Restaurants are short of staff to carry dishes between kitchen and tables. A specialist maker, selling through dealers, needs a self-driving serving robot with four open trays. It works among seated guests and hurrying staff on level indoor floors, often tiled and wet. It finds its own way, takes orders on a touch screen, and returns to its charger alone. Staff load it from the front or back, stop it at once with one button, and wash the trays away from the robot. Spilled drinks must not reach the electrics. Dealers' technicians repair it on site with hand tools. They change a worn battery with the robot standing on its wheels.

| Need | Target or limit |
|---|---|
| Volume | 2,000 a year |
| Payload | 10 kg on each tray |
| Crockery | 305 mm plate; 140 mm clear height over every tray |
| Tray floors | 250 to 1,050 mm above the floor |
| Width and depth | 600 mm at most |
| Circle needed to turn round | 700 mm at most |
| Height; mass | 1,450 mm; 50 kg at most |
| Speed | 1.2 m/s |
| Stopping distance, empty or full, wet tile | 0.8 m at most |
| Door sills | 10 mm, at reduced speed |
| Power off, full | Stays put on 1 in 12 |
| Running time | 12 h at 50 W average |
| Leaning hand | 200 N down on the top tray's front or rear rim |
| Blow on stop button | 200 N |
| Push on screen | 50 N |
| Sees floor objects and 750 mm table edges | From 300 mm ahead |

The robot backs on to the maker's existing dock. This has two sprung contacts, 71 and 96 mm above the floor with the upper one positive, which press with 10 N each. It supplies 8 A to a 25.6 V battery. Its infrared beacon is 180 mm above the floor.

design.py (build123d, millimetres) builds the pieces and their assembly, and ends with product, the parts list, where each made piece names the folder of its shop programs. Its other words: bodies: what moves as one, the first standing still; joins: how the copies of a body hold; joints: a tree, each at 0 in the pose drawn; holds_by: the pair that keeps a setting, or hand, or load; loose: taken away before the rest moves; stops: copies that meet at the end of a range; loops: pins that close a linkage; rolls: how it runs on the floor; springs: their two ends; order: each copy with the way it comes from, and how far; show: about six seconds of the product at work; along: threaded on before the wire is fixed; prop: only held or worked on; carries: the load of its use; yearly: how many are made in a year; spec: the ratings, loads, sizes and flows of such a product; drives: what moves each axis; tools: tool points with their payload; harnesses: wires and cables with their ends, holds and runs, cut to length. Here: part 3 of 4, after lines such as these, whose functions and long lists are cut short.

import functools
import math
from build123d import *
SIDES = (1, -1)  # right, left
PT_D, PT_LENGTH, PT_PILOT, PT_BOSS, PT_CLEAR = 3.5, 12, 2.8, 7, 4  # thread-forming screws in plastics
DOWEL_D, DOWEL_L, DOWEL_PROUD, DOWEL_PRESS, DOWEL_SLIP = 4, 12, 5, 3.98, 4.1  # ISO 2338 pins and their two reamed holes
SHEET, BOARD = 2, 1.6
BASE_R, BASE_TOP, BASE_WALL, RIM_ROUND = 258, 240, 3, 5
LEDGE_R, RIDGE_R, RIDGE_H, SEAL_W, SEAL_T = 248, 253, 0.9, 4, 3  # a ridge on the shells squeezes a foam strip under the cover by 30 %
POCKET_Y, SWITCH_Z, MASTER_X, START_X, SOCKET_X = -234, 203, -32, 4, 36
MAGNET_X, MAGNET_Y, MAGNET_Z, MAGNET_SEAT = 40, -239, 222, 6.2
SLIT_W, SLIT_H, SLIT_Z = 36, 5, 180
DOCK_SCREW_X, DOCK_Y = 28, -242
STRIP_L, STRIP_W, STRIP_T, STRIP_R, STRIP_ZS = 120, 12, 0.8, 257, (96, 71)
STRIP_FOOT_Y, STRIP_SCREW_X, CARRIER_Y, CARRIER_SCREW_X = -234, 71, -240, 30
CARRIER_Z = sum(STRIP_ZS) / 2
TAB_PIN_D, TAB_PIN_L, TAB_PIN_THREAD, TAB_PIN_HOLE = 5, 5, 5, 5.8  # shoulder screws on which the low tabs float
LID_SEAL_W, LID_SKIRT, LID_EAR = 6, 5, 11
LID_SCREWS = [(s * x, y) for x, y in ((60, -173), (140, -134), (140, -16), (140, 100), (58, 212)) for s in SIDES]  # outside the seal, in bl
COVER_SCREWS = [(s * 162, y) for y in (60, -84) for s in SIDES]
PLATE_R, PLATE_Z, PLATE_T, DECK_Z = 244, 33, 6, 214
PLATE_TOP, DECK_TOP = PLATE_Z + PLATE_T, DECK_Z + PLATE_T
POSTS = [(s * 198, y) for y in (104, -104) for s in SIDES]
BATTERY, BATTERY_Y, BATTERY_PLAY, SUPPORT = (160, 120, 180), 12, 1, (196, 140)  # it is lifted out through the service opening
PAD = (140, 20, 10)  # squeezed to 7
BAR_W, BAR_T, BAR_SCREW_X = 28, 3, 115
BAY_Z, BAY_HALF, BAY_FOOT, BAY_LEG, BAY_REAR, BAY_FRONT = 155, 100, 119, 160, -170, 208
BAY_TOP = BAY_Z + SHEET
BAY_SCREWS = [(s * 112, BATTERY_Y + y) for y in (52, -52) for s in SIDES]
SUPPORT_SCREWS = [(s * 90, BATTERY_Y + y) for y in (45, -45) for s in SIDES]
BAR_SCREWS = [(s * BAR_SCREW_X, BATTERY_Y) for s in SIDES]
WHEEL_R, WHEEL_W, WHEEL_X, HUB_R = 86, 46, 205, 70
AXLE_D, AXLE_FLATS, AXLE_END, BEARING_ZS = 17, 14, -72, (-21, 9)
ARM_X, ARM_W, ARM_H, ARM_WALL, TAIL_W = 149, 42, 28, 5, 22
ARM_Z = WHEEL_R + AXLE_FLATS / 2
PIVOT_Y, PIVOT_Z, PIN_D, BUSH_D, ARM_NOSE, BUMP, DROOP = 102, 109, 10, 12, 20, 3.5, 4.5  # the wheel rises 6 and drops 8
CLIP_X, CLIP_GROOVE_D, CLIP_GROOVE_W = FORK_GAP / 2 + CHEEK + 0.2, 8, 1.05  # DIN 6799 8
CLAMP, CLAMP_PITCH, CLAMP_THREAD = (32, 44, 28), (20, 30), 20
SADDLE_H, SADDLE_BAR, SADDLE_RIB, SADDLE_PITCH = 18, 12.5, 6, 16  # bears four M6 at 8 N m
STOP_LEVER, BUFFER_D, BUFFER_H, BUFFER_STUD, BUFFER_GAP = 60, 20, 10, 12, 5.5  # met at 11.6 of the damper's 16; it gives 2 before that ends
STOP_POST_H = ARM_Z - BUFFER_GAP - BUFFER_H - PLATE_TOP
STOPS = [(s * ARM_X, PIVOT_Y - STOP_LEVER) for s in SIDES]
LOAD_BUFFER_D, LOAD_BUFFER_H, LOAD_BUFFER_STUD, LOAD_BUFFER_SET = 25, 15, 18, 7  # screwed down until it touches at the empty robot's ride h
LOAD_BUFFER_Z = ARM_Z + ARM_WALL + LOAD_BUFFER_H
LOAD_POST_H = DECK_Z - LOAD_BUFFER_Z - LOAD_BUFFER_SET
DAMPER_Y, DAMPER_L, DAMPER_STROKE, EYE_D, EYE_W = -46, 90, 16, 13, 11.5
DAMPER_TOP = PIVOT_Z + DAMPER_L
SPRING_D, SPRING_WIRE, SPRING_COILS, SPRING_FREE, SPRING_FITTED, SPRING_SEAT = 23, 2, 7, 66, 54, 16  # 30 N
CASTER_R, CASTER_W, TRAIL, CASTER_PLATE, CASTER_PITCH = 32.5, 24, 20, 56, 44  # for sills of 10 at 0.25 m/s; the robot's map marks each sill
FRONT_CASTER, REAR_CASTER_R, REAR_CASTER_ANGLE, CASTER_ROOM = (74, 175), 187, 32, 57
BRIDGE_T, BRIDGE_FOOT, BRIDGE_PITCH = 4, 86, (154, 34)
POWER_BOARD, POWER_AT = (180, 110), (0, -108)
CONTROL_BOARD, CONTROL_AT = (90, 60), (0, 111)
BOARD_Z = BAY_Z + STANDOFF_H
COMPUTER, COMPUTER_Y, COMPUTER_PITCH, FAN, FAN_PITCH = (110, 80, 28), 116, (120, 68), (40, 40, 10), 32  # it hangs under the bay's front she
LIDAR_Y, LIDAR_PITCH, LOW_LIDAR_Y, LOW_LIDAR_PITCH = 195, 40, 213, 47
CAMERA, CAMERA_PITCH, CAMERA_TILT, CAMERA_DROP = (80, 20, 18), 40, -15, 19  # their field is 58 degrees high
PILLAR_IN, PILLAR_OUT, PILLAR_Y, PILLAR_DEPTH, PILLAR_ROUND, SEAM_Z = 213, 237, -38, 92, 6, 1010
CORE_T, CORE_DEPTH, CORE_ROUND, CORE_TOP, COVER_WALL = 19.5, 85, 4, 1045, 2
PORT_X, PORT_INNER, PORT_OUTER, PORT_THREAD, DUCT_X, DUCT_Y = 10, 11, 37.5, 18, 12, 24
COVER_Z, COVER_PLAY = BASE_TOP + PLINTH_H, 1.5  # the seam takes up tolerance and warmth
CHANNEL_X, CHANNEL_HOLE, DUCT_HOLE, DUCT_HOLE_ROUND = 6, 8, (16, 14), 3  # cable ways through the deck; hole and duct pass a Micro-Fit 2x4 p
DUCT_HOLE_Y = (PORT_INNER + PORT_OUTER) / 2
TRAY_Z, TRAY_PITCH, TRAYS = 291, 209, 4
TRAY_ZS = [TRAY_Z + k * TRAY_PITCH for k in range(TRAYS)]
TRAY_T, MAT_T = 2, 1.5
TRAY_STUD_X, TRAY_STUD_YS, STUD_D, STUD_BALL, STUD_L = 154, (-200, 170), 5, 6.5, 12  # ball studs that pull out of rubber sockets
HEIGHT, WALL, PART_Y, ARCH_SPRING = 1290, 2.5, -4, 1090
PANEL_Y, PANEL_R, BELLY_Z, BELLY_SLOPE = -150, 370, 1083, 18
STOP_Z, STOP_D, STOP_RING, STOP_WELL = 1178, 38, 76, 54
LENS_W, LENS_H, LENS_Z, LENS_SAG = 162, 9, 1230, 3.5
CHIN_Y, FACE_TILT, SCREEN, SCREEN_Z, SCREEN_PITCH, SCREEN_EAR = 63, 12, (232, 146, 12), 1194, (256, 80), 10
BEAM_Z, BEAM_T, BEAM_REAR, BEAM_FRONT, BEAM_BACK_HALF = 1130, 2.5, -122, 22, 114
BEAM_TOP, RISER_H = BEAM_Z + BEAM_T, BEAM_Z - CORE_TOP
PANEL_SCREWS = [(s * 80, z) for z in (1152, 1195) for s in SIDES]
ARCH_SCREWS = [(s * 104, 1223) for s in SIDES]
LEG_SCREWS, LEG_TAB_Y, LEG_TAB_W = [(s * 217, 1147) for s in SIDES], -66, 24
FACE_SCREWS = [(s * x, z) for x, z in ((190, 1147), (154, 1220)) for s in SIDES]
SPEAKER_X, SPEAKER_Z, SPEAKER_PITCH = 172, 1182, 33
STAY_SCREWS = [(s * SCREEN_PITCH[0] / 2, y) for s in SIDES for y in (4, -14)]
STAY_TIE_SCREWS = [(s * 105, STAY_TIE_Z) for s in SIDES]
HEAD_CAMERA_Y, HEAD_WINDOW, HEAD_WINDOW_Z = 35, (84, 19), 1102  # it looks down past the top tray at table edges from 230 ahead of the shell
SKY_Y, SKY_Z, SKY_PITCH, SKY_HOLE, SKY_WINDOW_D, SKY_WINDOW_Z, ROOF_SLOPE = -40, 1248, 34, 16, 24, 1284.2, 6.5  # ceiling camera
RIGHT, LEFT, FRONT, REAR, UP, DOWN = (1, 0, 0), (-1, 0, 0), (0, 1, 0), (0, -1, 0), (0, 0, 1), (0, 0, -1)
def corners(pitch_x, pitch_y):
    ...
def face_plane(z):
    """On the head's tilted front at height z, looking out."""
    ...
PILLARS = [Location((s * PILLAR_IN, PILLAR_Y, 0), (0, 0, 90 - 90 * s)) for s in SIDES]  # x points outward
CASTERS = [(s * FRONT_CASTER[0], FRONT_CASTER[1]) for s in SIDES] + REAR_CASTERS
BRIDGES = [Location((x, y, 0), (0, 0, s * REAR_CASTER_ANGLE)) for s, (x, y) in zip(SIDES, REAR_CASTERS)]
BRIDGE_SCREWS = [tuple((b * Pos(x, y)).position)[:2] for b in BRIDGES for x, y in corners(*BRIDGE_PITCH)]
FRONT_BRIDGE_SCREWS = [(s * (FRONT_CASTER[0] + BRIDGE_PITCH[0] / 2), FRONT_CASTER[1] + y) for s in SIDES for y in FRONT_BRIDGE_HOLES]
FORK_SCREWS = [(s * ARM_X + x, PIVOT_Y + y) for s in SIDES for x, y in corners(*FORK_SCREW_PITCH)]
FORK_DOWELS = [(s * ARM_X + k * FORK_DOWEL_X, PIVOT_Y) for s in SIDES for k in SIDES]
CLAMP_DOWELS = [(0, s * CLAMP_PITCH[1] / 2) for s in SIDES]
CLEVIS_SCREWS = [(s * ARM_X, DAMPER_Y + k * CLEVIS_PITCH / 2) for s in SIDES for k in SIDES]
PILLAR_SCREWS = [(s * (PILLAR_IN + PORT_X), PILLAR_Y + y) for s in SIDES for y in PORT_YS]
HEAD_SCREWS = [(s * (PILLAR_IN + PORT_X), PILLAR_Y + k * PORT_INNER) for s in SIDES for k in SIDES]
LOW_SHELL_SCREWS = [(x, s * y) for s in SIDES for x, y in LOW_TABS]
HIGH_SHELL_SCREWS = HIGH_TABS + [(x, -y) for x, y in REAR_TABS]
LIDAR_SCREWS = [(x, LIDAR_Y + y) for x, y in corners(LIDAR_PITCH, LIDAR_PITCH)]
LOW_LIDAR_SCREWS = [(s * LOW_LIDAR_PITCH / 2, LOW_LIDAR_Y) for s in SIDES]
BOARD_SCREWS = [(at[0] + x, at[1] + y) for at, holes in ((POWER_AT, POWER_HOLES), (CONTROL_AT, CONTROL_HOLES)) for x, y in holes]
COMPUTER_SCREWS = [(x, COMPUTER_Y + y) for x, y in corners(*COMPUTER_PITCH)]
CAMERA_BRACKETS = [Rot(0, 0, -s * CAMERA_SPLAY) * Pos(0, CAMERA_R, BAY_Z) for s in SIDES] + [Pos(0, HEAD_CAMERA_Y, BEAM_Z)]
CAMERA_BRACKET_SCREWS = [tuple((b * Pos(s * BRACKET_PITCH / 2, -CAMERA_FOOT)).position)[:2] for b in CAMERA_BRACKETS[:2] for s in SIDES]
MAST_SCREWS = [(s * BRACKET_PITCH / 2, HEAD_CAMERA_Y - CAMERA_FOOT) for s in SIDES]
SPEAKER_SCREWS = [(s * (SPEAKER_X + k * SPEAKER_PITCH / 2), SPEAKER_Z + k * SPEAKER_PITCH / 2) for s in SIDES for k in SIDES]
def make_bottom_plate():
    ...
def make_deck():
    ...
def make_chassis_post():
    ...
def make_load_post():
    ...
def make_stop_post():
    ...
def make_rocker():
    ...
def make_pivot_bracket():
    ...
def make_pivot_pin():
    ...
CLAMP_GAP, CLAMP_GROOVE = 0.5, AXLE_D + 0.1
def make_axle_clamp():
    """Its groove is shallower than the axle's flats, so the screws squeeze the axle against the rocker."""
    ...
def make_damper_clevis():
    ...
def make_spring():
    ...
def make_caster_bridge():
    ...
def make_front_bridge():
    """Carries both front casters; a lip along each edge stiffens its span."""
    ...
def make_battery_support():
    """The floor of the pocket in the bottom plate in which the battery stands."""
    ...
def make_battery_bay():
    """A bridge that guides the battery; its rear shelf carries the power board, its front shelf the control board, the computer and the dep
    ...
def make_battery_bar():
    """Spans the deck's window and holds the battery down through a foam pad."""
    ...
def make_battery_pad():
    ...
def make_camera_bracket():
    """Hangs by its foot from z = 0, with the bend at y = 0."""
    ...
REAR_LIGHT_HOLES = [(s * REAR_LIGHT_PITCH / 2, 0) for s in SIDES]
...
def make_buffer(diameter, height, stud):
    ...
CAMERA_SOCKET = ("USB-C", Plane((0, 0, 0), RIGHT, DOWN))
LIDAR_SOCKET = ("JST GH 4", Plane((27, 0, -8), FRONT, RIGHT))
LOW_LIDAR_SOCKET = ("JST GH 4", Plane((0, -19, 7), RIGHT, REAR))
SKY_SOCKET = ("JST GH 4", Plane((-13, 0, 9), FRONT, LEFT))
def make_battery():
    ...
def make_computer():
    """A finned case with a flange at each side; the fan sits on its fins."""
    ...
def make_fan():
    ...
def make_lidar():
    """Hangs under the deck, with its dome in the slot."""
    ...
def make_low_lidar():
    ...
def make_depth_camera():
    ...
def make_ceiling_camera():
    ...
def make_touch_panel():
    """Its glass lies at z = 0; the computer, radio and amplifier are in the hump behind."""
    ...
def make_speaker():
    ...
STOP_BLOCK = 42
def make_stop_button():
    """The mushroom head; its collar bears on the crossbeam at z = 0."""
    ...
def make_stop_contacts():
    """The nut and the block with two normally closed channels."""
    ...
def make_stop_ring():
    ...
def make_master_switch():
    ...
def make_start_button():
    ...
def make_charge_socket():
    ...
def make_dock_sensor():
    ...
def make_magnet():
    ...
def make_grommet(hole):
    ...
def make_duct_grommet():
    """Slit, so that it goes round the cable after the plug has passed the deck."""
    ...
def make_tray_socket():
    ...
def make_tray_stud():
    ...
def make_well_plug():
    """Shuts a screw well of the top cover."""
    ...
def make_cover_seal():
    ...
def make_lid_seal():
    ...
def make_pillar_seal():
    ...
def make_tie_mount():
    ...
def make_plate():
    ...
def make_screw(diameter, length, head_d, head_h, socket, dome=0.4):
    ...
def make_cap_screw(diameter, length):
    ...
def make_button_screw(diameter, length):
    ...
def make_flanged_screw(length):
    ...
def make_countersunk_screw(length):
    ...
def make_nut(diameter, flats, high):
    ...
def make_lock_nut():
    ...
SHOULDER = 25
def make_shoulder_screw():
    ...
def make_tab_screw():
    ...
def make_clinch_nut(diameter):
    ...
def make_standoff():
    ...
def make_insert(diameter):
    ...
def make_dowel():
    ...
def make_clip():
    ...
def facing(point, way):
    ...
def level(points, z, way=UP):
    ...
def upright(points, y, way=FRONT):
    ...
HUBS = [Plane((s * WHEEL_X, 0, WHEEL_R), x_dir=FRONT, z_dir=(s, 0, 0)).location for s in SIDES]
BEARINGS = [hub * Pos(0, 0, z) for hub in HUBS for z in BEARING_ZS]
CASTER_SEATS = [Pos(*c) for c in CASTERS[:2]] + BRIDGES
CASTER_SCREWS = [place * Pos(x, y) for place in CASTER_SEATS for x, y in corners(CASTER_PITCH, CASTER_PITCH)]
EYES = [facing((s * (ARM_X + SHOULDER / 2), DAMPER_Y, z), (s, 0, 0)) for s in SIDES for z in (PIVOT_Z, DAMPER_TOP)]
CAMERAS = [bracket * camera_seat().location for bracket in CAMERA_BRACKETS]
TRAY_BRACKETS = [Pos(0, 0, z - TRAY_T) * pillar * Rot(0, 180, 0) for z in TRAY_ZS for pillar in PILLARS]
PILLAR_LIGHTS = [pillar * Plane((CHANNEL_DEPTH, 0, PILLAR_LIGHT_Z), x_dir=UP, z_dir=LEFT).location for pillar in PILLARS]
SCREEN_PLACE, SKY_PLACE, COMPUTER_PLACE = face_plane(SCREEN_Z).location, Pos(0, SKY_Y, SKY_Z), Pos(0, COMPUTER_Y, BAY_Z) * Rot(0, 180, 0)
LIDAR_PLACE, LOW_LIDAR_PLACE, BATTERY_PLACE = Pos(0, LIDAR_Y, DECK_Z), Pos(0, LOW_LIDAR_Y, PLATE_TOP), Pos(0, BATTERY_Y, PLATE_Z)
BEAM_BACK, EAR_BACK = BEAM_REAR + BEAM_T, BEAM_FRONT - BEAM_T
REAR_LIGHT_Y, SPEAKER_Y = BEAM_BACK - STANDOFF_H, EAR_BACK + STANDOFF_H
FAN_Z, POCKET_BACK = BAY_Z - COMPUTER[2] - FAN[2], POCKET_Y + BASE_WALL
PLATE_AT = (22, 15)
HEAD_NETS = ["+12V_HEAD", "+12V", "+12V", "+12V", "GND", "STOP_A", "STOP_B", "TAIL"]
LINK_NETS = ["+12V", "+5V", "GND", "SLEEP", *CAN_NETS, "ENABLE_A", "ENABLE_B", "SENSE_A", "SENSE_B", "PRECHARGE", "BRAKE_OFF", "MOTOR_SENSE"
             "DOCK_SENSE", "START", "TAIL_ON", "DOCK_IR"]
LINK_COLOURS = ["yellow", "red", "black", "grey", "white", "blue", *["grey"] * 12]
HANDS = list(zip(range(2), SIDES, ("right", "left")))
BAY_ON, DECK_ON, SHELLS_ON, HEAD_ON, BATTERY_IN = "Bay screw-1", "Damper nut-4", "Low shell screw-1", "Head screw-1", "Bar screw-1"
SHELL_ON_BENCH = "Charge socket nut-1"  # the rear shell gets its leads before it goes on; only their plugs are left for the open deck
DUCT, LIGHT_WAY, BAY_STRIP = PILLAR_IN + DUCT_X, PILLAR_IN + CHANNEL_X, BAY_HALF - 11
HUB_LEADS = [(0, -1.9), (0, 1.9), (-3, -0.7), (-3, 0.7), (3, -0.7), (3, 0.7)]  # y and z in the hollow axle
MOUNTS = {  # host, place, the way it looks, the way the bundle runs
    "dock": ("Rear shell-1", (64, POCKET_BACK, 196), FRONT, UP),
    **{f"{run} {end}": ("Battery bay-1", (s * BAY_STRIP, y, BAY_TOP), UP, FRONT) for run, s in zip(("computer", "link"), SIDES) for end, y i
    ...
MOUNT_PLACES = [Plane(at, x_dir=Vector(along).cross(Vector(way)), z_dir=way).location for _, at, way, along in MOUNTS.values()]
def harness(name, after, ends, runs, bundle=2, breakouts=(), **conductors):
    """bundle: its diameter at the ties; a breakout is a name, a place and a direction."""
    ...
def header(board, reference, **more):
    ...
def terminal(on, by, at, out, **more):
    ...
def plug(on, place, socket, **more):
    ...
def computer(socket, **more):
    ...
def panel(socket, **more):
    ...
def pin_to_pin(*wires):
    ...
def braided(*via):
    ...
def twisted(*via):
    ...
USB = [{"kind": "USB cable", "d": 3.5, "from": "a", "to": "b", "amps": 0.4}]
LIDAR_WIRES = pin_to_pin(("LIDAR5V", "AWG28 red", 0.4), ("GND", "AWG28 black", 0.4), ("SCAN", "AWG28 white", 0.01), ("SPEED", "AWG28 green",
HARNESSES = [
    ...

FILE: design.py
    harness("Master switch", SHELL_ON_BENCH,
            {"a": terminal("Master switch-1", "flag 6.3", (MASTER_X, POCKET_Y + 20, SWITCH_Z), FRONT, row=RIGHT, pitch=10), "b": header("Power", "J9", after=SHELLS_ON)},
            [["a", 95, (-46, -165, 210), "b"]],
            wires=[["FEED", "a.2", "b.1", "AWG18 red", 3], ["VLOGIC", "a.3", "b.3", "AWG18 orange", 3], ["PUSH", "a.1", "b.4", "AWG18 violet", 0.35]]),
    harness("Dock contacts", "Strip screw-1",  # the ring terminals go on with the screws, whose heads are drawn seated on the strips
            {"board": header("Power", "J4", after=SHELLS_ON),
             **{pole: terminal(f"Strip screw-{n}", "ring M3", (STRIP_SCREW_X, STRIP_FOOT_Y + STRIP_T, z), LEFT, row=FRONT)
                for pole, n, z in zip(("plus", "minus"), (1, 3), STRIP_ZS)}},
            [["plus", 28, "fork"], ["minus", 60, (44, -228, 84), "fork"], ["fork", 85, "dock", 85, (66, -200, 203), "board"]],
            4.6, [("fork", (46, -228, 116), UP)],
            wires=[["GND", "minus.1", "board.1", "AWG18 silicone black", 8], ["DOCK", "plus.1", "board.2", "AWG18 silicone red", 8]]),
    harness("Charge socket", SHELL_ON_BENCH,
            {"a": terminal("Charge socket-1", "solder", (SOCKET_X, POCKET_Y + 12, SWITCH_Z), FRONT, row=RIGHT, pitch=5), "b": header("Power", "J5", after=SHELLS_ON)},
            [["a", 85, (32, -175, 204), "b"]],
            wires=pin_to_pin(("CHARGE", "AWG18 silicone red", 8), ("GND", "AWG18 silicone black", 8), ("PILOT", "AWG22 silicone white", 0.01))),
    harness("Start and dock sensor", SHELL_ON_BENCH,
            {"button": terminal("Start button-1", "solder", (START_X, POCKET_Y + 18, SWITCH_Z), FRONT, row=RIGHT, pitch=4),
             "sensor": terminal("Dock sensor-1", "lead", (10, DOCK_Y + 8, SLIT_Z), FRONT, row=RIGHT, pitch=1.5), "board": header("Power", "J13", after=SHELLS_ON)},
            [["button", 85, (8, -175, 204), "board"], ["sensor", 100, (14, -180, 192), "board"]],
            wires=[[net, end, f"board.{k + 1}", f"AWG26 {colour}", 0.02] for k, (net, end, colour) in enumerate((
                ("START", "button.1", "white"), ("GND", "button.2", "black"),
                ("+5V_AUX", "sensor.1", "red"), ("DOCK_IR", "sensor.2", "green"), ("GND", "sensor.3", "black")))]),
    *[harness(f"{hand.capitalize()} motor", BAY_ON,
              {"hub": terminal(f"Hub stator-{k + 1}", "lead", (s * (WHEEL_X + AXLE_END), 0, WHEEL_R), (-s, 0, 0),
                               pins={str(n): (s * (WHEEL_X + AXLE_END), y, WHEEL_R + z) for n, (y, z) in enumerate(HUB_LEADS, 1)}),
               "power": header("Power", f"J{k + 2}"), "bus": header("Power", f"J{k + 10}")},
              [twisted("hub", 110, (s * 113, -22, 86), (s * 110, -50, 104), f"{hand} motor", 125, (s * 108, -58, 196), (s * 94, -70, 214), "power"),
               twisted(f"{hand} motor", 90, (s * 102, -46, 180), (s * 84, -52, 192), "bus")], 7.3,
              wires=[[f"MOTOR_{hand[0].upper()}", "hub.1", "power.1", "AWG14 silicone red", 8], ["GND", "hub.2", "power.2", "AWG14 silicone black", 8],
                     ["CANH", "hub.3", "bus.1", "AWG24 silicone white", 0.05], ["CANL", "hub.4", "bus.2", "AWG24 silicone blue", 0.05],
                     ["BRAKE", "hub.5", "bus.3", "AWG24 silicone violet", 0.18], ["GND", "hub.6", "bus.4", "AWG24 silicone black", 0.18]])
      for k, s, hand in HANDS],
    harness("Board link", BAY_ON, {"a": header("Power", "J8"), "b": header("Control", "J1")},  # pin to pin, so it works either way round
            [braided("a", 135, (-55, -64, 202), (-86, -56, 204), (-92, -40, 180), "link rear", 70, "link front", 150, (-84, 86, 176), (-25, 90, 200), "b")], 5.6,
            wires=pin_to_pin(*[(f"{net}_AUX>{net}" if net[0] == "+" else net, f"AWG26 {colour}", 0.3) for net, colour in zip(LINK_NETS, LINK_COLOURS)])),
    harness("Computer supply", BAY_ON, {"a": header("Power", "J6"), "b": computer("supply")},
            [["a", 150, (36, -56, 200), (84, -54, 202), (90, -36, 176), "computer rear", 70, "computer front", 110, (102, 98, 160), (92, 103, 143), "b"]], 2.8,
            wires=pin_to_pin(("+12V", "AWG22 yellow", 1.5), ("GND", "AWG22 black", 1.5))),
    harness("Serial link", BAY_ON, {"a": header("Control", "J2"), "b": computer("serial")}, [["a", 80, (46, 132, 186), "serial", 90, (104, 115, 152), "b"]],
            wires=pin_to_pin(("TX>RX", "AWG26 white", 0.01), ("RX>TX", "AWG26 green", 0.01), ("GND", "AWG26 black", 0.01))),
    harness("Fan", BAY_ON,
            {"a": terminal("Fan-1", "lead", (-FAN[0] / 2, COMPUTER_Y + 10, FAN_Z + FAN[2] / 2), LEFT, row=FRONT, pitch=1.2), "b": header("Control", "J3")},
            [["a", 135, (-70, 126, 122), (-106, 126, 148), "fan", 75, (-42, 133, 188), "b"]], wires=pin_to_pin(("+5V", "AWG26 red", 0.2), ("FAN", "AWG26 black", 0.2))),
    *[harness(f"{hand.capitalize()} depth camera", BAY_ON, {"a": plug(f"Depth camera-{k + 1}", CAMERAS[k], CAMERA_SOCKET), "b": computer(f"{hand} camera")},
              [["a", 57, f"{hand} camera", 105, (s * 118, 159, 145), "b"]], 3.6, cables=USB) for k, s, hand in HANDS],
    harness("Low lidar", "Low lidar screw-1", {"a": plug("Low lidar-1", LOW_LIDAR_PLACE, LOW_LIDAR_SOCKET), "b": computer("low lidar", after=BAY_ON)},
            [["a", 70, "low lidar", 140, (-20, 98, 48), (-84, 84, 62), "low lidar upper", 75, "b"]], wires=LIDAR_WIRES),
    harness("Lidar", DECK_ON, {"a": plug("Lidar-1", LIDAR_PLACE, LIDAR_SOCKET), "b": computer("lidar")},
            [["a", 60, "lidar", 140, (106, 128, 165), (96, 124, 143), "b"]], wires=LIDAR_WIRES),
    *[harness(f"{hand.capitalize()} pillar light", DECK_ON, {"a": header("Control", f"J{k + 4}"), "b": {"board": f"Pillar light board-{k + 1}", "ref": "J1"}},
              [["a", 135, (s * 56, 114, 202), f"{hand} light inboard", 112, (s * 168, 76, 208), f"{hand} light middle", 60, f"{hand} light", 625,
                (s * (LIGHT_WAY - 4), PILLAR_Y, DECK_Z - 7), (s * LIGHT_WAY, PILLAR_Y, DECK_TOP), (s * LIGHT_WAY, PILLAR_Y, 750), "b"]],
              wires=pin_to_pin(("+12V", "AWG26 yellow", 0.06), (f"LIGHT_{hand[0].upper()}>LIGHT", "AWG26 blue", 0.06)))
      for k, s, hand in HANDS],
    harness("Head", DECK_ON,
            {"board": header("Power", "J7"), "panel": panel("supply"), "tail": header("Rear light", "J1", after=HEAD_ON),
             "stop": terminal("Stop contacts-1", "ferrule", (15, BEAM_BACK + STOP_BLOCK - 8, STOP_Z), RIGHT, row=UP, pitch=6, after=HEAD_ON)},
            [braided("board", 130, (66, -84, 202), (110, -90, 203), "head foot", 1020, (210, -64, 198),
                     (DUCT, PILLAR_Y - DUCT_HOLE_Y, DECK_Z), (DUCT, PILLAR_Y - DUCT_Y, CORE_TOP), (225, -62, 1095), (214, -68, 1119), (195, -76, 1126), (182, -74, 1141),
                     "head", 53, "fork"),
             ["fork", 95, "panel"], ["fork", 105, "stop"], ["fork", 140, (58, -86, 1220), "tail"]],
            5.4, [("fork", (110, -58, 1146), LEFT)],
            wires=[[net, f"board.{k + 1}", end, size, amps] for k, (net, (end, size, amps)) in enumerate(zip(HEAD_NETS, (
                ("panel.1", "AWG20 red", 2.9), ("stop.1", "AWG24 yellow", 0.1), ("stop.3", "AWG24 yellow", 0.1), ("tail.1", "AWG24 yellow", 0.06),
                ("panel.2", "AWG20 black", 2.9), ("stop.2", "AWG24 orange", 0.1), ("stop.4", "AWG24 brown", 0.1), ("tail.2", "AWG24 blue", 0.06))))]),
    harness("Network", DECK_ON, {"a": computer("network"), "b": panel("network", fitted_in_place=True)},
            [["a", 145, (-135, 104, 168), "network foot"],
             {"via": ["network foot", 1116, (-212, 40, 196), (-222, 6, 186), *[(-DUCT, PILLAR_Y + DUCT_HOLE_Y, z) for z in (DECK_Z - 8, 300, 950, CORE_TOP)],
                      (-221, -13, 1126), (-195, -24, 1146), "network"], "dressed": True}, ["network", 95, "b"]], 4.2,
            cables=[{"kind": "Cat6 slim patch cable", "d": 4, "from": "a", "to": "b", "amps": 0.05}]),
    harness("Head depth camera", HEAD_ON, {"a": plug("Depth camera-3", CAMERAS[2], CAMERA_SOCKET), "b": panel("depth camera")},
            [["a", 60, "head camera", 105, (62, -4, 1110), (65, 22, 1104), "b"]], 3.6, cables=USB),
    harness("Ceiling camera", HEAD_ON, {"a": plug("Ceiling camera-1", SKY_PLACE, SKY_SOCKET), "b": panel("ceiling camera")},
            [["a", 130, (-48, -42, 1220), "b"]], cables=USB),
    *[harness(f"{hand.capitalize()} speaker", HEAD_ON,
              {"a": terminal(f"Speaker-{k + 1}", "solder", (s * (SPEAKER_X - 16), SPEAKER_Y - 16, SPEAKER_Z), (-s, 0, 0), row=UP, pitch=5),
               "b": panel(f"{hand} speaker")},
              [["a", 85, (s * 126, -10, 1192), "b"]], wires=pin_to_pin(("SOUND+", "AWG24 red", 1.2), ("SOUND-", "AWG24 black", 1.2))) for k, s, hand in HANDS],
]


if __name__ == "__main__":
    m6x16, m6x20, m5x10, m5x12 = make_cap_screw(6, 16), make_cap_screw(6, 20), make_cap_screw(5, 10), make_cap_screw(5, 12)
    m6x35, m6x100, m3x12, m3x16 = make_cap_screw(6, 35), make_cap_screw(6, 100), make_cap_screw(3, 12), make_cap_screw(3, 16)
    m3x6, m3x8, m4x6 = make_button_screw(3, 6), make_button_screw(3, 8), make_button_screw(4, 6)
    m4x8, m4x12_flanged, m5x16, m5x12_sunk = make_button_screw(4, 8), make_flanged_screw(12), make_button_screw(5, 16), make_countersunk_screw(12)
    pt_screw, lock_nut, shoulder_screw = make_screw(PT_D, PT_LENGTH, 6.6, 2.9, 2.5, 1.1), make_lock_nut(), make_shoulder_screw()
    m4x10, tab_screw, m5x8, m3_clinch, m4_clinch = make_button_screw(4, 10), make_tab_screw(), make_cap_screw(5, 8), make_clinch_nut(3), make_clinch_nut(4)
    standoff, m3_insert, m4_insert, dowel = make_standoff(), make_insert(3), make_insert(4), make_dowel()
    clip, magnet, tie_mount, well_plug = make_clip(), make_magnet(), make_tie_mount(), make_well_plug()
    post, stop_post, load_post, bridge = make_chassis_post(), make_stop_post(), make_load_post(), make_caster_bridge()
    buffer, load_buffer = make_buffer(BUFFER_D, BUFFER_H, BUFFER_STUD), make_buffer(LOAD_BUFFER_D, LOAD_BUFFER_H, LOAD_BUFFER_STUD)
    rocker, thin_nut, hub_brake, brake_disc = make_rocker(), make_nut(6, 10, 3.2), make_hub_brake(), make_brake_disc()
    pivot_bracket, pin, bush, clamp, clevis = make_pivot_bracket(), make_pivot_pin(), make_bush(), make_axle_clamp(), make_damper_clevis()
    damper_body, damper_rod, preload_nut, spring = make_damper_body(), make_damper_rod(), make_preload_nut(), make_spring()
    stator, hub_drive, rotor, hub_cover, tyre = make_hub_stator(), make_hub_drive(), make_hub_rotor(), make_hub_cover(), make_hub_tyre()
    inner_ring, outer_ring = make_bearing_inner_ring(), make_bearing_outer_ring()
    caster_plate, caster_fork, caster_wheel = make_caster_plate(), make_caster_fork(), make_caster_wheel()
    caster_arm, caster_spring = make_caster_arm(), make_caster_spring()
    camera, camera_bracket, strip, speaker = make_depth_camera(), make_camera_bracket(), make_charging_strip(), make_speaker()
    core, cover, lens, light, riser = make_pillar_core(), make_pillar_cover(), make_pillar_lens(), make_pillar_light_board(), make_head_riser()
    tray, mat, right_bracket, left_bracket = make_tray(), make_tray_mat(), make_right_tray_bracket(), make_left_tray_bracket()
    duct_grommet, channel_grommet, pillar_seal = make_duct_grommet(), make_grommet(CHANNEL_HOLE), make_pillar_seal()

    tray_stud, tray_socket = make_tray_stud(), make_tray_socket()
    assembly = Compound(children=[
        Pos(0, 0, PLATE_Z) * make_bottom_plate(),  # Bottom plate-1
        Pos(0, 0, DECK_Z) * make_deck(),  # Deck-1
        *[place * post for place in level(POSTS, PLATE_TOP)],  # Chassis post
        *[place * stop_post for place in level(STOPS, PLATE_TOP)],  # Stop post
        *[place * buffer for place in level(STOPS, PLATE_TOP + STOP_POST_H)],  # Buffer
        *[place * m6x16 for place in level(POSTS + STOPS, PLATE_Z, DOWN)],  # Post screw
        *[place * m6x16 for place in level(POSTS, DECK_TOP)],  # Deck screw
        *[place * load_post for place in level(STOPS, DECK_Z - LOAD_POST_H)],  # Load post
        *[place * m6x16 for place in level(STOPS, DECK_TOP)],  # Load post screw
        *[place * load_buffer for place in level(STOPS, LOAD_BUFFER_Z, DOWN)],  # Load buffer
        *[place * thin_nut for place in level(STOPS, DECK_Z - LOAD_POST_H, DOWN)],  # Buffer nut
        *[Pos(s * ARM_X, 0, ARM_Z) * rocker for s in SIDES],  # Rocker
        *[Pos(s * ARM_X, PIVOT_Y, PLATE_TOP) * pivot_bracket for s in SIDES],  # Pivot bracket
        *[place * dowel for place in level(FORK_DOWELS, PLATE_TOP - DOWEL_PROUD)],  # Bracket dowel
        *[place * m6x16 for place in level(FORK_SCREWS, PLATE_Z, DOWN)],  # Pivot bracket screw
        *[facing((s * ARM_X, PIVOT_Y, PIVOT_Z), RIGHT) * pin for s in SIDES],  # Pivot pin
        *[facing((s * ARM_X + k * ARM_W / 2, PIVOT_Y, PIVOT_Z), (k, 0, 0)) * bush for s in SIDES for k in SIDES],  # Bush
        *[Plane((s * ARM_X + k * CLIP_X, PIVOT_Y, PIVOT_Z), DOWN, (k, 0, 0)).location * clip for s in SIDES for k in SIDES],  # Clip
        *[Pos(s * ARM_X, 0, ARM_Z - CLAMP_GAP) * clamp for s in SIDES],  # Axle clamp
        *[Pos(s * ARM_X + x, y, ARM_Z - CLAMP_GAP + DOWEL_PROUD - DOWEL_L) * dowel for s in SIDES for x, y in CLAMP_DOWELS],  # Clamp dowel
        *[Pos(s * ARM_X + x, y, ARM_Z + SADDLE_H) * m6x35 for s in SIDES for x, y in corners(*CLAMP_PITCH)],  # Clamp screw
        *[place * stator for place in HUBS],  # Hub stator
        *[place * hub_drive for place in HUBS],  # Hub drive
        *[place * hub_brake for place in HUBS],  # Hub brake
        *[place * brake_disc for place in HUBS],  # Brake disc
        *[place * rotor for place in HUBS],  # Hub rotor
        *[place * hub_cover for place in HUBS],  # Hub cover
        *[place * tyre for place in HUBS],  # Hub tyre
        *[place * inner_ring for place in BEARINGS],  # Bearing inner ring
        *[place * outer_ring for place in BEARINGS],  # Bearing outer ring
        *[Pos(s * ARM_X, DAMPER_Y, DAMPER_TOP) * damper_body for s in SIDES],  # Damper body
        *[Pos(s * ARM_X, DAMPER_Y, PIVOT_Z) * damper_rod for s in SIDES],  # Damper rod
        *[Pos(s * ARM_X, DAMPER_Y, PIVOT_Z + SPRING_SEAT) * spring for s in SIDES],  # Spring
        *[Pos(s * ARM_X, DAMPER_Y, PIVOT_Z + SPRING_SEAT + SPRING_FITTED) * preload_nut for s in SIDES],  # Preload nut
        *[Pos(s * ARM_X, DAMPER_Y, DECK_Z) * clevis for s in SIDES],  # Damper clevis
        *[place * shoulder_screw for place in EYES],  # Shoulder screw
        *[place * facing((0, 0, -SHOULDER), DOWN) * lock_nut for place in EYES],  # Damper nut
        *[place * m5x12 for place in level(CLEVIS_SCREWS, DECK_TOP)],  # Clevis screw
        *[place * Pos(0, 0, ARM_Z) * caster_plate for place in CASTER_SEATS],  # Caster plate
        *[Pos(x, y, ARM_Z) * caster_fork for x, y in CASTERS],  # Caster fork
        *[Pos(x, y, ARM_Z) * caster_arm for x, y in CASTERS],  # Caster arm
        *[Pos(x, y + CASTER_SPRING_Y, ARM_Z + CASTER_SPRING_ZS[0]) * caster_spring for x, y in CASTERS],  # Caster spring
        *[facing((x, y - TRAIL, CASTER_R), RIGHT) * caster_wheel for x, y in CASTERS],  # Caster wheel
        *[place * Pos(0, 0, ARM_Z + BRIDGE_T) * m5x16 for place in CASTER_SCREWS],  # Caster screw
        *[place * facing((0, 0, ARM_Z - 3), DOWN) * lock_nut for place in CASTER_SCREWS],  # Caster nut
        *[place * Pos(0, 0, PLATE_TOP) * bridge for place in BRIDGES],  # Caster bridge
        Pos(0, FRONT_CASTER[1], PLATE_TOP) * make_front_bridge(),  # Front bridge-1
        *[place * m5x10 for place in level(BRIDGE_SCREWS + FRONT_BRIDGE_SCREWS, PLATE_TOP + BRIDGE_T)],  # Bridge screw
        Pos(0, 0, PLATE_Z - SHEET) * make_battery_support(),  # Battery support-1
        *[place * m5x8 for place in level(SUPPORT_SCREWS, PLATE_Z - SHEET, DOWN)],  # Support screw
        BATTERY_PLACE * make_battery(),  # Battery-1
        Pos(0, 0, PLATE_TOP) * make_battery_bay(),  # Battery bay-1
        Pos(0, 0, DECK_TOP) * make_battery_bar(),  # Battery bar-1
        Pos(0, BATTERY_Y, DECK_TOP - PAD[2]) * make_battery_pad(),  # Battery pad-1
        *[place * m5x10 for place in level(BAR_SCREWS, DECK_TOP + BAR_T)],  # Bar screw
        *[place * m5x8 for place in level(BAY_SCREWS, PLATE_TOP + SHEET)],  # Bay screw
        *[place * standoff for place in level(BOARD_SCREWS, BAY_Z)],  # Board standoff
        Pos(*POWER_AT, BOARD_Z) * make_power_board(),  # Power board-1
        Pos(*CONTROL_AT, BOARD_Z) * make_control_board(),  # Control board-1
        *[place * m3x6 for place in level(BOARD_SCREWS, BOARD_Z + BOARD)],  # Board screw
        COMPUTER_PLACE * make_computer(),  # Computer-1
        *[place * m3_clinch for place in level(COMPUTER_SCREWS, BAY_TOP)],  # Computer nut
        *[place * m3x6 for place in level(COMPUTER_SCREWS, BAY_Z - 2.5, DOWN)],  # Computer screw
        Pos(0, COMPUTER_Y, FAN_Z) * make_fan(),  # Fan-1
        *[facing((x, COMPUTER_Y + y, FAN_Z), DOWN) * m3x16 for x, y in corners(FAN_PITCH, FAN_PITCH)],  # Fan screw
        LIDAR_PLACE * make_lidar(),  # Lidar-1
        *[place * m3x12 for place in level(LIDAR_SCREWS, DECK_TOP)],  # Lidar screw
        LOW_LIDAR_PLACE * make_low_lidar(),  # Low lidar-1
        *[place * m3x8 for place in level(LOW_LIDAR_SCREWS, PLATE_TOP + 2)],  # Low lidar screw
        *[place * camera_bracket for place in CAMERA_BRACKETS],  # Camera bracket
        *[place * m4_clinch for place in level(CAMERA_BRACKET_SCREWS, BAY_Z - SHEET, DOWN) + level(MAST_SCREWS, BEAM_Z - SHEET, DOWN)],  # Bracket nut
        *[place * m4x6 for place in level(CAMERA_BRACKET_SCREWS, BAY_TOP)],  # Camera bracket screw
        *[place * camera for place in CAMERAS],  # Depth camera
        *[place * facing((s * CAMERA_PITCH / 2, 0, -SHEET), DOWN) * m3x6 for place in CAMERAS for s in SIDES],  # Camera screw
        Location() * make_rear_shell(),  # Rear shell-1
        Location() * make_front_shell(),  # Front shell-1
        *[place * tab_screw for place in level(LOW_SHELL_SCREWS, PLATE_Z - TAB_PIN_L, DOWN)],  # Low shell screw
        *[place * m4x10 for place in level(HIGH_SHELL_SCREWS, DECK_TOP + 2 * WALL)],  # High shell screw
        Location() * make_sensor_window(),  # Sensor window-1
        Location() * make_hatch(),  # Hatch-1
        *[place * magnet for way in (FRONT, REAR) for place in upright(MAGNETS, MAGNET_Y, way)],  # Magnet
        *[Pos(0, 0, z) * strip for z in STRIP_ZS],  # Charging strip
        *[place * m3_insert for place in upright(STRIP_SCREWS, STRIP_FOOT_Y)],  # Insert
        *[place * m3x6 for place in upright(STRIP_SCREWS, STRIP_FOOT_Y + STRIP_T)],  # Strip screw
        Pos(0, 0, CARRIER_Z) * make_contact_carrier(),  # Contact carrier-1
        *[place * pt_screw for place in upright(CARRIER_SCREWS, CARRIER_Y + WALL)],  # Carrier screw
        upright([(0, SLIT_Z)], DOCK_Y)[0] * make_dock_sensor(),  # Dock sensor-1
        *[place * pt_screw for place in upright(DOCK_SCREWS, DOCK_Y + WALL)],  # Dock sensor screw
        upright([(MASTER_X, SWITCH_Z)], POCKET_Y, REAR)[0] * make_master_switch(),  # Master switch-1
        upright([(START_X, SWITCH_Z)], POCKET_Y, REAR)[0] * make_start_button(),  # Start button-1
        upright([(START_X, SWITCH_Z)], POCKET_BACK)[0] * make_nut(12, 14, 2.5),  # Start button nut-1
        upright([(SOCKET_X, SWITCH_Z)], POCKET_Y, REAR)[0] * make_charge_socket(),  # Charge socket-1
        upright([(SOCKET_X, SWITCH_Z)], POCKET_BACK)[0] * make_nut(16, 19, 3),  # Charge socket nut-1
        Pos(0, 0, DECK_TOP) * make_top_cover(),  # Top cover-1
        Pos(0, 0, BASE_TOP - BASE_WALL) * make_cover_seal(),  # Cover seal-1
        *[place * m4x8 for place in level(COVER_SCREWS, DECK_TOP + WALL)],  # Cover screw
        *[place * well_plug for place in level(HIGH_SHELL_SCREWS + COVER_SCREWS, BASE_TOP)],  # Well plug
        Pos(0, 0, BASE_TOP) * make_service_lid(),  # Service lid-1
        Pos(0, 0, BASE_TOP) * make_lid_seal(),  # Lid seal-1
        *[place * m3_insert for place in level(LID_SCREWS, BASE_TOP)],  # Lid insert
        *[place * m3x6 for place in level(LID_SCREWS, BASE_TOP + WALL)],  # Lid screw
        *[place * Pos(0, 0, DECK_TOP) * core for place in PILLARS],  # Pillar core
        *[place * m6x20 for place in level(PILLAR_SCREWS, DECK_Z, DOWN)],  # Pillar screw
        *[place * Pos(DUCT_X, -DUCT_HOLE_Y, DECK_Z) * duct_grommet for place in PILLARS],  # Duct grommet
        *[place * Pos(CHANNEL_X, 0, DECK_Z) * channel_grommet for place in PILLARS],  # Channel grommet
        *[place * Pos(0, 0, COVER_Z) * cover for place in PILLARS],  # Pillar cover
        *[place * Pos(0, 0, DECK_TOP) * lens for place in PILLARS],  # Pillar lens
        *[place * Pos(0, 0, COVER_Z) * pillar_seal for place in PILLARS],  # Pillar seal
        *[place * light for place in PILLAR_LIGHTS],  # Pillar light board
        *[Pos(0, 0, z) * tray for z in TRAY_ZS],  # Tray
        *[Pos(0, 0, z) * mat for z in TRAY_ZS],  # Tray mat
        *[place * right_bracket for place in TRAY_BRACKETS[::2]],  # Right tray bracket
        *[place * left_bracket for place in TRAY_BRACKETS[1::2]],  # Left tray bracket
        *[place * tray_stud for z in TRAY_ZS for place in level(TRAY_STUDS, z - TRAY_T)],  # Tray stud
        *[place * Pos(x, s * y) * tray_socket for place, s in zip(TRAY_BRACKETS, SIDES * TRAYS) for x, y in RAIL_BOSSES],  # Tray socket
        *[place * facing(at, RIGHT) * m5x12_sunk for place in TRAY_BRACKETS for at in STEM_SCREWS],  # Tray bracket screw
        *[place * Pos(PORT_X, 0, CORE_TOP) * riser for place in PILLARS],  # Head riser
        Location() * make_crossbeam(),  # Crossbeam-1
        *[place * m6x100 for place in level(HEAD_SCREWS, BEAM_TOP)],  # Head screw
        *[place * m4_clinch for place in level(STAY_SCREWS, BEAM_Z, DOWN) + upright(FACE_SCREWS, EAR_BACK, REAR) + upright(STAY_TIE_SCREWS, BEAM_REAR, REAR)],  # Clinch nut
        *[place * standoff for place in upright([(x, LENS_Z) for x, _ in REAR_LIGHT_HOLES], BEAM_BACK, REAR) + upright(SPEAKER_SCREWS, EAR_BACK)],  # Head standoff
        upright([(0, LENS_Z)], REAR_LIGHT_Y, REAR)[0] * make_rear_light_board(),  # Rear light board-1
        *[place * m3x6 for place in upright([(x, LENS_Z) for x, _ in REAR_LIGHT_HOLES], REAR_LIGHT_Y - BOARD, REAR)],  # Rear light screw
        upright([(0, STOP_Z)], BEAM_REAR, REAR)[0] * make_stop_button(),  # Stop button-1
        upright([(0, STOP_Z)], BEAM_BACK)[0] * make_stop_contacts(),  # Stop contacts-1
        upright([(0, STOP_Z)], PANEL_Y - 0.5, REAR)[0] * make_stop_ring(),  # Stop ring-1
        *[place * speaker for place in upright([(s * SPEAKER_X, SPEAKER_Z) for s in SIDES], SPEAKER_Y)],  # Speaker
        *[place * m3x8 for place in upright(SPEAKER_SCREWS, SPEAKER_Y + 2)],  # Speaker screw
        Location() * make_right_screen_stay(),  # Right screen stay-1
        Location() * make_left_screen_stay(),  # Left screen stay-1
        *[place * m4x8 for place in level(STAY_SCREWS, BEAM_TOP + SHEET) + upright(STAY_TIE_SCREWS, BEAM_BACK + SHEET)],  # Stay screw
        *[SCREEN_PLACE * facing((-x, y, -SCREEN_EAR - SHEET), DOWN) * m3_clinch for x, y in corners(*SCREEN_PITCH)],  # Stay nut
        SCREEN_PLACE * make_touch_panel(),  # Touch panel-1
        *[SCREEN_PLACE * Pos(x, y, 2 - SCREEN_EAR) * m3x6 for x, y in corners(*SCREEN_PITCH)],  # Screen screw
        Location() * make_camera_mast(),  # Camera mast-1
        *[place * m4x10 for place in level(MAST_SCREWS, BEAM_TOP + SHEET)],  # Mast screw
        *[facing((s * SKY_PITCH / 2, SKY_Y, SKY_Z - SHEET), DOWN) * m3_clinch for s in SIDES],  # Mast nut
        SKY_PLACE * make_ceiling_camera(),  # Ceiling camera-1
        *[Pos(s * SKY_PITCH / 2, SKY_Y, SKY_Z + 2) * m3x6 for s in SIDES],  # Ceiling camera screw
        Location() * make_arch(),  # Arch-1
        Location() * make_rear_lens(),  # Rear lens-1
        Location((0, SKY_Y, SKY_WINDOW_Z), (180 + ROOF_SLOPE, 0, 0)) * make_sky_window(),  # Sky window-1
        Location() * make_rear_panel(),  # Rear panel-1
        *[place * m3_insert for place in upright(PANEL_SCREWS + ARCH_SCREWS, BEAM_REAR)],  # Head insert
        *[place * m3x6 for place in upright(PANEL_SCREWS + ARCH_SCREWS, BEAM_BACK)],  # Head shell screw
        *[place * m4_insert for place in upright(LEG_SCREWS, LEG_TAB_Y)],  # Leg insert
        *[place * m4x12_flanged for place in upright(LEG_SCREWS, LEG_TAB_Y + BEAM_T)],  # Leg screw
        Location() * make_face_shell(),  # Face shell-1
        face_plane(HEAD_WINDOW_Z + 0.5).offset(-WALL - SHEET).location * make_head_window(),  # Head window-1
        *[place * m4x8 for place in upright(FACE_SCREWS, BEAM_FRONT + WALL)],  # Face screw
        *[place * tie_mount for place in MOUNT_PLACES],  # Tie mount
        Pos(*PLATE_AT, TRAY_ZS[-1] + MAT_T) * make_plate(),  # Plate-1
    ])


def copies(name, count, of=0):
    """The names of the copies in set number "of", when they come in sets of count."""
    return [f"{name}-{of * count + k + 1}" for k in range(count)]


def put(names, way=UP, travel=40):
    return {"put": [names] if isinstance(names, str) else names, "from": way, "travel": travel}


def group(name, first, *steps):
    return {"group": name, "steps": [{"put": [first] if isinstance(first, str) else first}, *steps]}


def made(material, finish, *names):
    return {name: {"folder": name.lower().replace(" ", "_"), "material": material, "finish": finish} for name in names}


def standard(size, *names):
    return {name: {"bought": size} for name in names}


def unit(name, material, finish, grams, *threads):
    return {"bought": name, "material": material, "finish": finish, "grams": grams, **({"threads": threads} if threads else {})}


def thread(male, diameter, pitch, start, end, at=(0, 0)):
    return {"male": male, "d": diameter, "pitch": pitch, "from": [*at, start], "to": [*at, end]}


def hinge(name, on, at, axis=RIGHT, **more):
    return {"name": name, "type": "hinge", "on": on, "moves": name, "at": at, "axis": axis, **more}


WHITE, BLACK, OPAL, DARK = "#f1f0ec plastic", "#1d1d1f plastic", "#8fe9f2 plastic", "#101014 plastic"
HUB_MOTOR = "6.5 inch brushless servo hub motor 24 V 200 W 7 N m, IP65, with 4096-count encoder, CAN drive and spring-applied brake 24 V 4 N m with built-in economiser, 4 W to hold, 20 W for 0.2 s to lift"
CASTER = "sprung swivel plate castor 65 mm, 60 kg, ball race, polyurethane tread, elastomer spring of 30 N/mm and 7 mm travel at the wheel"
DAMPER = "oil damper 90 mm between eyes, 32 mm stroke, body M18x1"
STOP_SWITCH = "emergency stop switch 22 mm, 22 N to latch, twist release, 2 NC 24 V 3 A"
CASTER_NAMES = [f"{end} {hand} caster" for end in ("front", "rear") for hand in ("right", "left")]
FACE_WAY = tuple(face_plane(SCREEN_Z).z_dir)


def mount_steps(host):
    ways = dict.fromkeys(way for on, _, way, _ in MOUNTS.values() if on == host)
    return [put([f"Tie mount-{k + 1}" for k, (on, _, looks, _) in enumerate(MOUNTS.values()) if (on, looks) == (host, way)], way, 10) for way in ways]


def hub_fixed(k):
    return [f"Hub stator-{k + 1}", f"Hub drive-{k + 1}", f"Hub brake-{k + 1}", *copies("Bearing inner ring", 2, k)]


def hub_turning(k):
    return [f"Hub rotor-{k + 1}", f"Hub cover-{k + 1}", f"Hub tyre-{k + 1}", f"Brake disc-{k + 1}", *copies("Bearing outer ring", 2, k)]


def caster_steps(k):
    ahead = Plane(CASTER_SEATS[k]).y_dir
    return [put([f"Caster {part}-{k + 1}" for part in ("plate", "fork", "spring", "arm", "wheel")], DOWN, 70), put(copies("Caster screw", 4, k), UP, 60),
            *[{"put": copies("Caster nut", 4, k)[n::2], "path": [(0, 0, -12), tuple(ahead * 50 * s)]} for n, s in enumerate(SIDES)]]


def camera_group(k):
    way = Plane(CAMERAS[k]).z_dir
    return group(f"camera {k + 1}", f"Camera bracket-{k + 1}", put(copies("Bracket nut", 2, k), DOWN),
                 put(f"Depth camera-{k + 1}", tuple(way)), put(copies("Camera screw", 2, k), tuple(-way)))


def eye_steps(n, s):
    return [put(f"Shoulder screw-{n}", (s, 0, 0), 60), put(f"Damper nut-{n}", (-s, 0, 0), 20)]


def side_module_steps(k, s, hand):
    n, outboard = k + 1, (s, 0, 0)
    return [
        group(f"{hand} damper", [f"Damper body-{n}", f"Damper rod-{n}"], put(f"Spring-{n}", UP, 90), put(f"Preload nut-{n}")),
        group(f"{hand} pivot", f"Pivot bracket-{n}", put(copies("Bracket dowel", 2, k), DOWN)),
        group(f"{hand} clamp", f"Axle clamp-{n}", put(copies("Clamp dowel", 2, k))),
        group(f"{hand} side", f"Rocker-{n}", put(f"Bush-{2 * k + 1}", RIGHT), put(f"Bush-{2 * k + 2}", LEFT),
              put(f"@{hand} pivot", DOWN), put(f"Pivot pin-{n}", outboard, 80), put(copies("Clip", 2, k)),
              put(f"@{hand} damper"), *eye_steps(2 * k + 1, s),
              put(hub_fixed(k) + hub_turning(k), outboard, 80), put(f"@{hand} clamp", DOWN), put(copies("Clamp screw", 4, k), UP, 60)),
        put(f"@{hand} side", UP, 250), put(copies("Pivot bracket screw", 4, k), DOWN)]


def tray_bracket_steps(tray):
    return [step for k, s, hand in HANDS for step in (
        group(f"{hand} bracket {tray + 1}", f"{hand.capitalize()} tray bracket-{tray + 1}", put(copies("Tray socket", 2, 2 * tray + k))),
        put(f"@{hand} bracket {tray + 1}", (-s, 0, 0)), put(copies("Tray bracket screw", 2, 2 * tray + k), (-s, 0, 0)))]


def tray_steps(k):
    return [group(f"tray {k + 1}", f"Tray-{k + 1}", put(copies("Tray stud", 4, k), DOWN)),
            {"put": [f"@tray {k + 1}"], "path": [(0, 0, STUD_L + 3), (0, 550, 0)]}, put(f"Tray mat-{k + 1}")]


product = {
    "name": "Restaurant serving robot with four trays",
    "yearly": 2000,
    "pieces": {
        **made("aluminium 6061-T6", "aluminium", "Bottom plate", "Deck", "Chassis post", "Stop post", "Load post", "Pivot bracket", "Axle clamp", "Damper clevis"),
        **made("aluminium A380", "aluminium", "Rocker"),
        **made("stainless steel 303", "stainless steel", "Pivot pin"),
        **made("spring steel", "blackened steel", "Spring"),
        **made("mild steel S235", "zinc steel", "Caster bridge", "Front bridge"),
        **made("steel DC01", "zinc steel", "Battery support", "Battery bay", "Battery bar", "Camera bracket",
               "Right screen stay", "Left screen stay", "Camera mast"),
        **made("foam", "black foam", "Battery pad"),
        **made("FR4", "green plastic", "Power board", "Control board", "Rear light board", "Pillar light board"),
        **made("PC-ABS", WHITE, "Rear shell", "Front shell", "Top cover", "Hatch", "Contact carrier", "Pillar cover", "Arch", "Rear panel", "Face shell"),
        **made("PC-ABS", WHITE, "Service lid"),
        **made("PC", DARK, "Sensor window"),
        **made("PC", OPAL, "Rear lens"),
        **made("PC", "#d3e4f7 plastic", "Pillar lens"),
        **made("acrylic", DARK, "Head window", "Sky window"),
        **made("brass C260", "nickel", "Charging strip"),
        **made("aluminium 6063-T6", "#f1f0ec paint", "Pillar core"),
        **made("aluminium 6063-T6", "aluminium", "Head riser"),
        **made("aluminium 5052-H32", "#1d1d1f paint", "Tray"),
        **made("silicone", "#242426 rubber", "Tray mat"),
        **made("aluminium A380", "black paint", "Right tray bracket", "Left tray bracket"),
        **made("aluminium 5052-H32", "aluminium", "Crossbeam"),
        "Hub stator": unit(HUB_MOTOR, "steel", "steel", 1350),
        "Hub drive": unit(HUB_MOTOR, "FR4", "green plastic", 40),
        "Hub brake": unit(HUB_MOTOR, "steel", "blackened steel", 260),
        "Brake disc": unit(HUB_MOTOR, "steel", "steel", 40),
        "Hub rotor": unit(HUB_MOTOR, "steel", "black paint", 880),
        "Hub cover": unit(HUB_MOTOR, "aluminium", "black paint", 130),
        "Hub tyre": unit(HUB_MOTOR, "rubber", "black rubber", 410),
        "Bearing inner ring": unit(HUB_MOTOR, "steel", "steel", 13),
        "Bearing outer ring": unit(HUB_MOTOR, "steel", "steel", 26),
        "Caster plate": unit(CASTER, "steel", "zinc steel", 110),
        "Caster fork": unit(CASTER, "steel", "zinc steel", 110),
        "Caster arm": unit(CASTER, "steel", "zinc steel", 60),
        "Caster spring": unit(CASTER, "rubber", "#d9a21b rubber", 5),
        "Caster wheel": unit(CASTER, "polyurethane", "grey plastic", 90),
        "Damper body": unit(DAMPER, "aluminium", "black paint", 35, thread(True, DAMPER_D, 1, -11, -30)),
        "Damper rod": unit(DAMPER, "steel", "steel", 30),
        "Preload nut": unit("spring preload ring nut M18x1", "aluminium", "aluminium", 4, thread(False, DAMPER_D, 1, 0, 5)),
        "Bush": unit("flanged polymer plain bush 10x12x5", "acetal (POM)", "grey plastic", 1),
        "Buffer": unit("rubber buffer 20x10, 70 Shore A, with M6 stud", "rubber", "black rubber", 11, thread(True, 6, 1, 0, -BUFFER_STUD)),
        "Load buffer": unit("rubber buffer 25x15, 70 Shore A, 280 N/mm, with M6 stud", "rubber", "black rubber", 19, thread(True, 6, 1, 0, -LOAD_BUFFER_STUD)),
        "Low shell screw": unit("low-head shoulder screw 5x5 M4", "steel", "zinc steel", 2.5, thread(True, 4, 0.7, -TAB_PIN_L, -TAB_PIN_L - TAB_PIN_THREAD)),
        "Tray stud": unit("ball-head weld stud 5x12, AlMg3, for capacitor discharge welding", "aluminium", "#1d1d1f paint", 0.8),
        "Tray socket": unit("silicone ball-stud grommet for a 10 mm hole, 40 N to pull out", "silicone", "black rubber", 0.7),
        "Shoulder screw": unit("shoulder screw 6x25 M5", "steel", "blackened steel", 9, thread(True, 5, 0.8, -SHOULDER, -SHOULDER - 9.5)),
        "Battery": unit("LiFePO4 battery pack 25.6 V 25 Ah with BMS protection, thermistor, charge gauge on CAN, XT60 socket and pull strap", "plastic", "#24405e plastic", 5800),
        "Computer": unit("navigation computer 12 V 12 W in finned case", "aluminium", "dark grey paint", 320,
                         *[thread(False, 3, 0.5, COMPUTER[2], COMPUTER[2] - 7, at) for at in corners(FAN_PITCH, FAN_PITCH)]),
        "Fan": unit("fan 40x10 5 V 1 W", "plastic", BLACK, 15),
        "Lidar": unit("360 degree lidar 5 V 2 W", "plastic", DARK, 110, *[thread(False, 3, 0.5, 0, -7, at) for at in corners(LIDAR_PITCH, LIDAR_PITCH)]),
        "Low lidar": unit("small time-of-flight lidar 5 V 1 W", "plastic", DARK, 47),
        "Depth camera": unit("USB depth camera 5 V 1.5 W", "aluminium", "dark grey paint", 55, *[thread(False, 3, 0.5, 0, 5, (s * CAMERA_PITCH / 2, 0)) for s in SIDES]),
        "Ceiling camera": unit("USB infrared ceiling camera 5 V 1 W", "plastic", BLACK, 25),
        "Touch panel": unit("10.1 inch touch panel computer 12 V 10 W with Wi-Fi, 4G and 2 x 10 W amplifier", "glass", DARK, 620),
        "Speaker": unit("speaker 40 mm 4 ohm 10 W", "steel", "black paint", 60),
        "Stop button": unit(STOP_SWITCH, "plastic", "#c0202a plastic", 25, thread(True, 22, 1, 0, -14)),
        "Stop contacts": unit("contact block 2 NC 24 V 3 A with nut M22x1, for the emergency stop switch", "plastic", BLACK, 30, thread(False, 22, 1, 0, 12)),
        "Stop ring": unit("self-adhesive emergency stop ring 76 mm", "plastic", "#e6c52e plastic", 1),
        "Master switch": unit("snap-in rocker switch 28x11, on-off-on, 30 V DC 20 A", "PA6", BLACK, 9),
        "Start button": unit("push button 12 mm 24 V 1 A", "stainless steel", "stainless steel", 8, thread(True, 12, 0.75, 0, -12)),
        "Start button nut": unit("panel nut M12x0.75", "brass", "nickel", 1, thread(False, 12, 0.75, 0, 2.5)),
        "Charge socket": unit("panel socket GX16, 3 poles, 10 A", "zinc", "nickel", 12, thread(True, 16, 1, 0, -10)),
        "Charge socket nut": unit("panel nut M16x1", "brass", "nickel", 3, thread(False, 16, 1, 0, 3)),
        "Dock sensor": unit("infrared docking receiver 5 V 0.1 W", "plastic", DARK, 6),
        "Duct grommet": unit(f"slit EPDM push-in grommet for a {DUCT_HOLE[0]}x{DUCT_HOLE[1]} mm hole", "rubber", "black rubber", 0.8),
        "Channel grommet": unit(f"EPDM push-in grommet for an {CHANNEL_HOLE} mm hole", "rubber", "black rubber", 0.3),
        "Well plug": unit("EPDM blanking plug for a 9 mm hole", "rubber", "black rubber", 0.4),
        "Cover seal": unit(f"self-adhesive soft EPDM foam sealing strip {SEAL_W}x{SEAL_T}, cut to length", "foam", "black foam", 3),

        "Lid seal": unit(f"self-adhesive soft EPDM foam sealing strip {LID_SEAL_W}x{SEAL_T}, cut to length", "foam", "black foam", 3),
        "Pillar seal": unit(f"self-adhesive soft white EPDM foam sealing strip {SEAL_W}x{SEAL_T}, cut to length", "foam", "white foam", 0.4),
        "Tie mount": unit("self-adhesive cable tie mount 13x13", "PA6", "white plastic", 0.4),
        "Plate": {**unit("porcelain pizza plate 305 mm", "porcelain", "white paint", 750), "prop": True},
        # Screws in tapped metal come with a locking patch
        **standard("ISO4762 M6x16", "Post screw", "Load post screw", "Deck screw", "Pivot bracket screw"),
        **standard("ISO4762 M6x20", "Pillar screw"),
        **standard("ISO4762 M6x35", "Clamp screw"),
        **standard("ISO4762 M6x100", "Head screw"),
        **standard("ISO4762 M5x10", "Bridge screw", "Bar screw"),
        **standard("ISO4762 M5x8", "Bay screw", "Support screw"),
        **standard("ISO4762 M5x12", "Clevis screw"),
        **standard("ISO4762 M3x12", "Lidar screw"),
        **standard("ISO4762 M3x16", "Fan screw"),
        **standard("ISO7380 M5x16", "Caster screw"),
        **standard("ISO10642 M5x12", "Tray bracket screw"),
        "Lid screw": {"bought": "ISO7380 M3x6", "material": "stainless steel", "finish": "stainless steel"},
        "Leg screw": unit("flanged button head screw M4x12, ISO 7380-2", "steel", "zinc steel", 1.9, thread(True, 4, 0.7, 0, -12)),
        **standard("ISO7380 M4x10", "High shell screw", "Mast screw"),
        **standard("ISO7380 M4x8", "Cover screw", "Stay screw", "Face screw"),
        **standard("ISO7380 M4x6", "Camera bracket screw"),
        **standard("ISO7380 M3x8", "Low lidar screw", "Speaker screw"),
        **standard("ISO7380 M3x6", "Board screw", "Computer screw", "Camera screw", "Strip screw", "Rear light screw",
                   "Screen screw", "Ceiling camera screw", "Head shell screw"),
        **dict.fromkeys(("Carrier screw", "Dock sensor screw"),
                        unit(f"blunt thread-forming screw for plastics {PT_D}x{PT_LENGTH}", "steel", "zinc steel", 1.3, thread(True, PT_D, -1.57, 0, -PT_LENGTH))),
        **standard("ISO7040 M5", "Caster nut", "Damper nut"),
        **standard("ISO4035 M6", "Buffer nut"),
        **standard("STANDOFF M3x8", "Board standoff", "Head standoff"),
        **standard("CLINCH M4", "Clinch nut", "Bracket nut"),
        **standard("CLINCH M3", "Computer nut", "Stay nut", "Mast nut"),
        **standard("INSERT M3x4", "Insert", "Head insert", "Lid insert"),
        **standard("INSERT M4x8", "Leg insert"),
        **standard("ISO2338 4x12", "Bracket dowel", "Clamp dowel"),
        **standard("DIN6799 8", "Clip"),
        **standard("MAGNET 6x3", "Magnet"),
    },
    "bodies": {
        "frame": ["Bottom plate-1"],
        "hatch": ["Hatch-1", *copies("Magnet", 2, 1)],
        **{f"{hand} rocker": [f"Rocker-{k + 1}", f"Axle clamp-{k + 1}", f"Shoulder screw-{2 * k + 1}", f"Damper nut-{2 * k + 1}",
                              *hub_fixed(k), *copies("Bush", 2, k), *copies("Clamp dowel", 2, k), *copies("Clamp screw", 4, k)] for k, _, hand in HANDS},
        **{f"{hand} wheel": hub_turning(k) for k, _, hand in HANDS},
        **{f"{hand} damper": [f"Damper body-{k + 1}", f"Preload nut-{k + 1}", f"Spring-{k + 1}"] for k, _, hand in HANDS},
        **{f"{hand} damper rod": [f"Damper rod-{k + 1}"] for k, _, hand in HANDS},
        **{name: [f"Caster fork-{k + 1}", f"Caster spring-{k + 1}"] for k, name in enumerate(CASTER_NAMES)},
        **{f"{name} arm": [f"Caster arm-{k + 1}"] for k, name in enumerate(CASTER_NAMES)},
        **{f"{name} wheel": [f"Caster wheel-{k + 1}"] for k, name in enumerate(CASTER_NAMES)},
    },
    "joins": [
        *[[name, "Deck-1", "press"] for name in copies("Duct grommet", 2) + copies("Channel grommet", 2)],
        *[[name, "Top cover-1", "press"] for name in copies("Well plug", len(COVER_WELLS))],
        *[[name, f"Tray-{k + 1}", "weld"] for k in range(TRAYS) for name in copies("Tray stud", 4, k)],
        *[[name, f"{hand.capitalize()} tray bracket-{n + 1}", "press"] for n in range(TRAYS) for k, _, hand in HANDS for name in copies("Tray socket", 2, 2 * n + k)],
        *[[stud, socket, "snap"] for stud, socket in zip(copies("Tray stud", 4 * TRAYS), copies("Tray socket", 4 * TRAYS))],
        *[[name, f"{host}-{k + 1}", "press"] for kind, host in (("Bracket dowel", "Pivot bracket"), ("Clamp dowel", "Axle clamp")) for k in range(2) for name in copies(kind, 2, k)],
        # Bushes come oversize; nuts and standoffs clinch into the sheet. All are drawn at their hole's size
        *[[bush, f"Rocker-{k + 1}", "press"] for k in range(2) for bush in copies("Bush", 2, k)],
        *[[name, "Battery bay-1", "press"] for name in copies("Board standoff", len(BOARD_SCREWS)) + copies("Computer nut", 4)],
        *[[name, "Crossbeam-1", "press"] for name in copies("Clinch nut", 10) + copies("Head standoff", 6)],
        *[[name, bracket, "press"] for k, bracket in enumerate(copies("Camera bracket", len(CAMERAS))) for name in copies("Bracket nut", 2, k)],
        *[[name, f"{hand.capitalize()} screen stay-1", "press"] for k, _, hand in HANDS for name in copies("Stay nut", 2, k)],
        *[[name, "Camera mast-1", "press"] for name in copies("Mast nut", 2)],
        # The inserts are knurled and melted in
        *[[name, "Top cover-1", "press"] for name in copies("Lid insert", len(LID_SCREWS))],
        *[[name, "Rear shell-1", "press"] for name in copies("Insert", 4)],
        *[[name, "Rear panel-1" if k < len(PANEL_SCREWS) else "Arch-1", "press"] for k, name in enumerate(copies("Head insert", 6))],
        *[[name, "Arch-1", "press"] for name in copies("Leg insert", 2)],
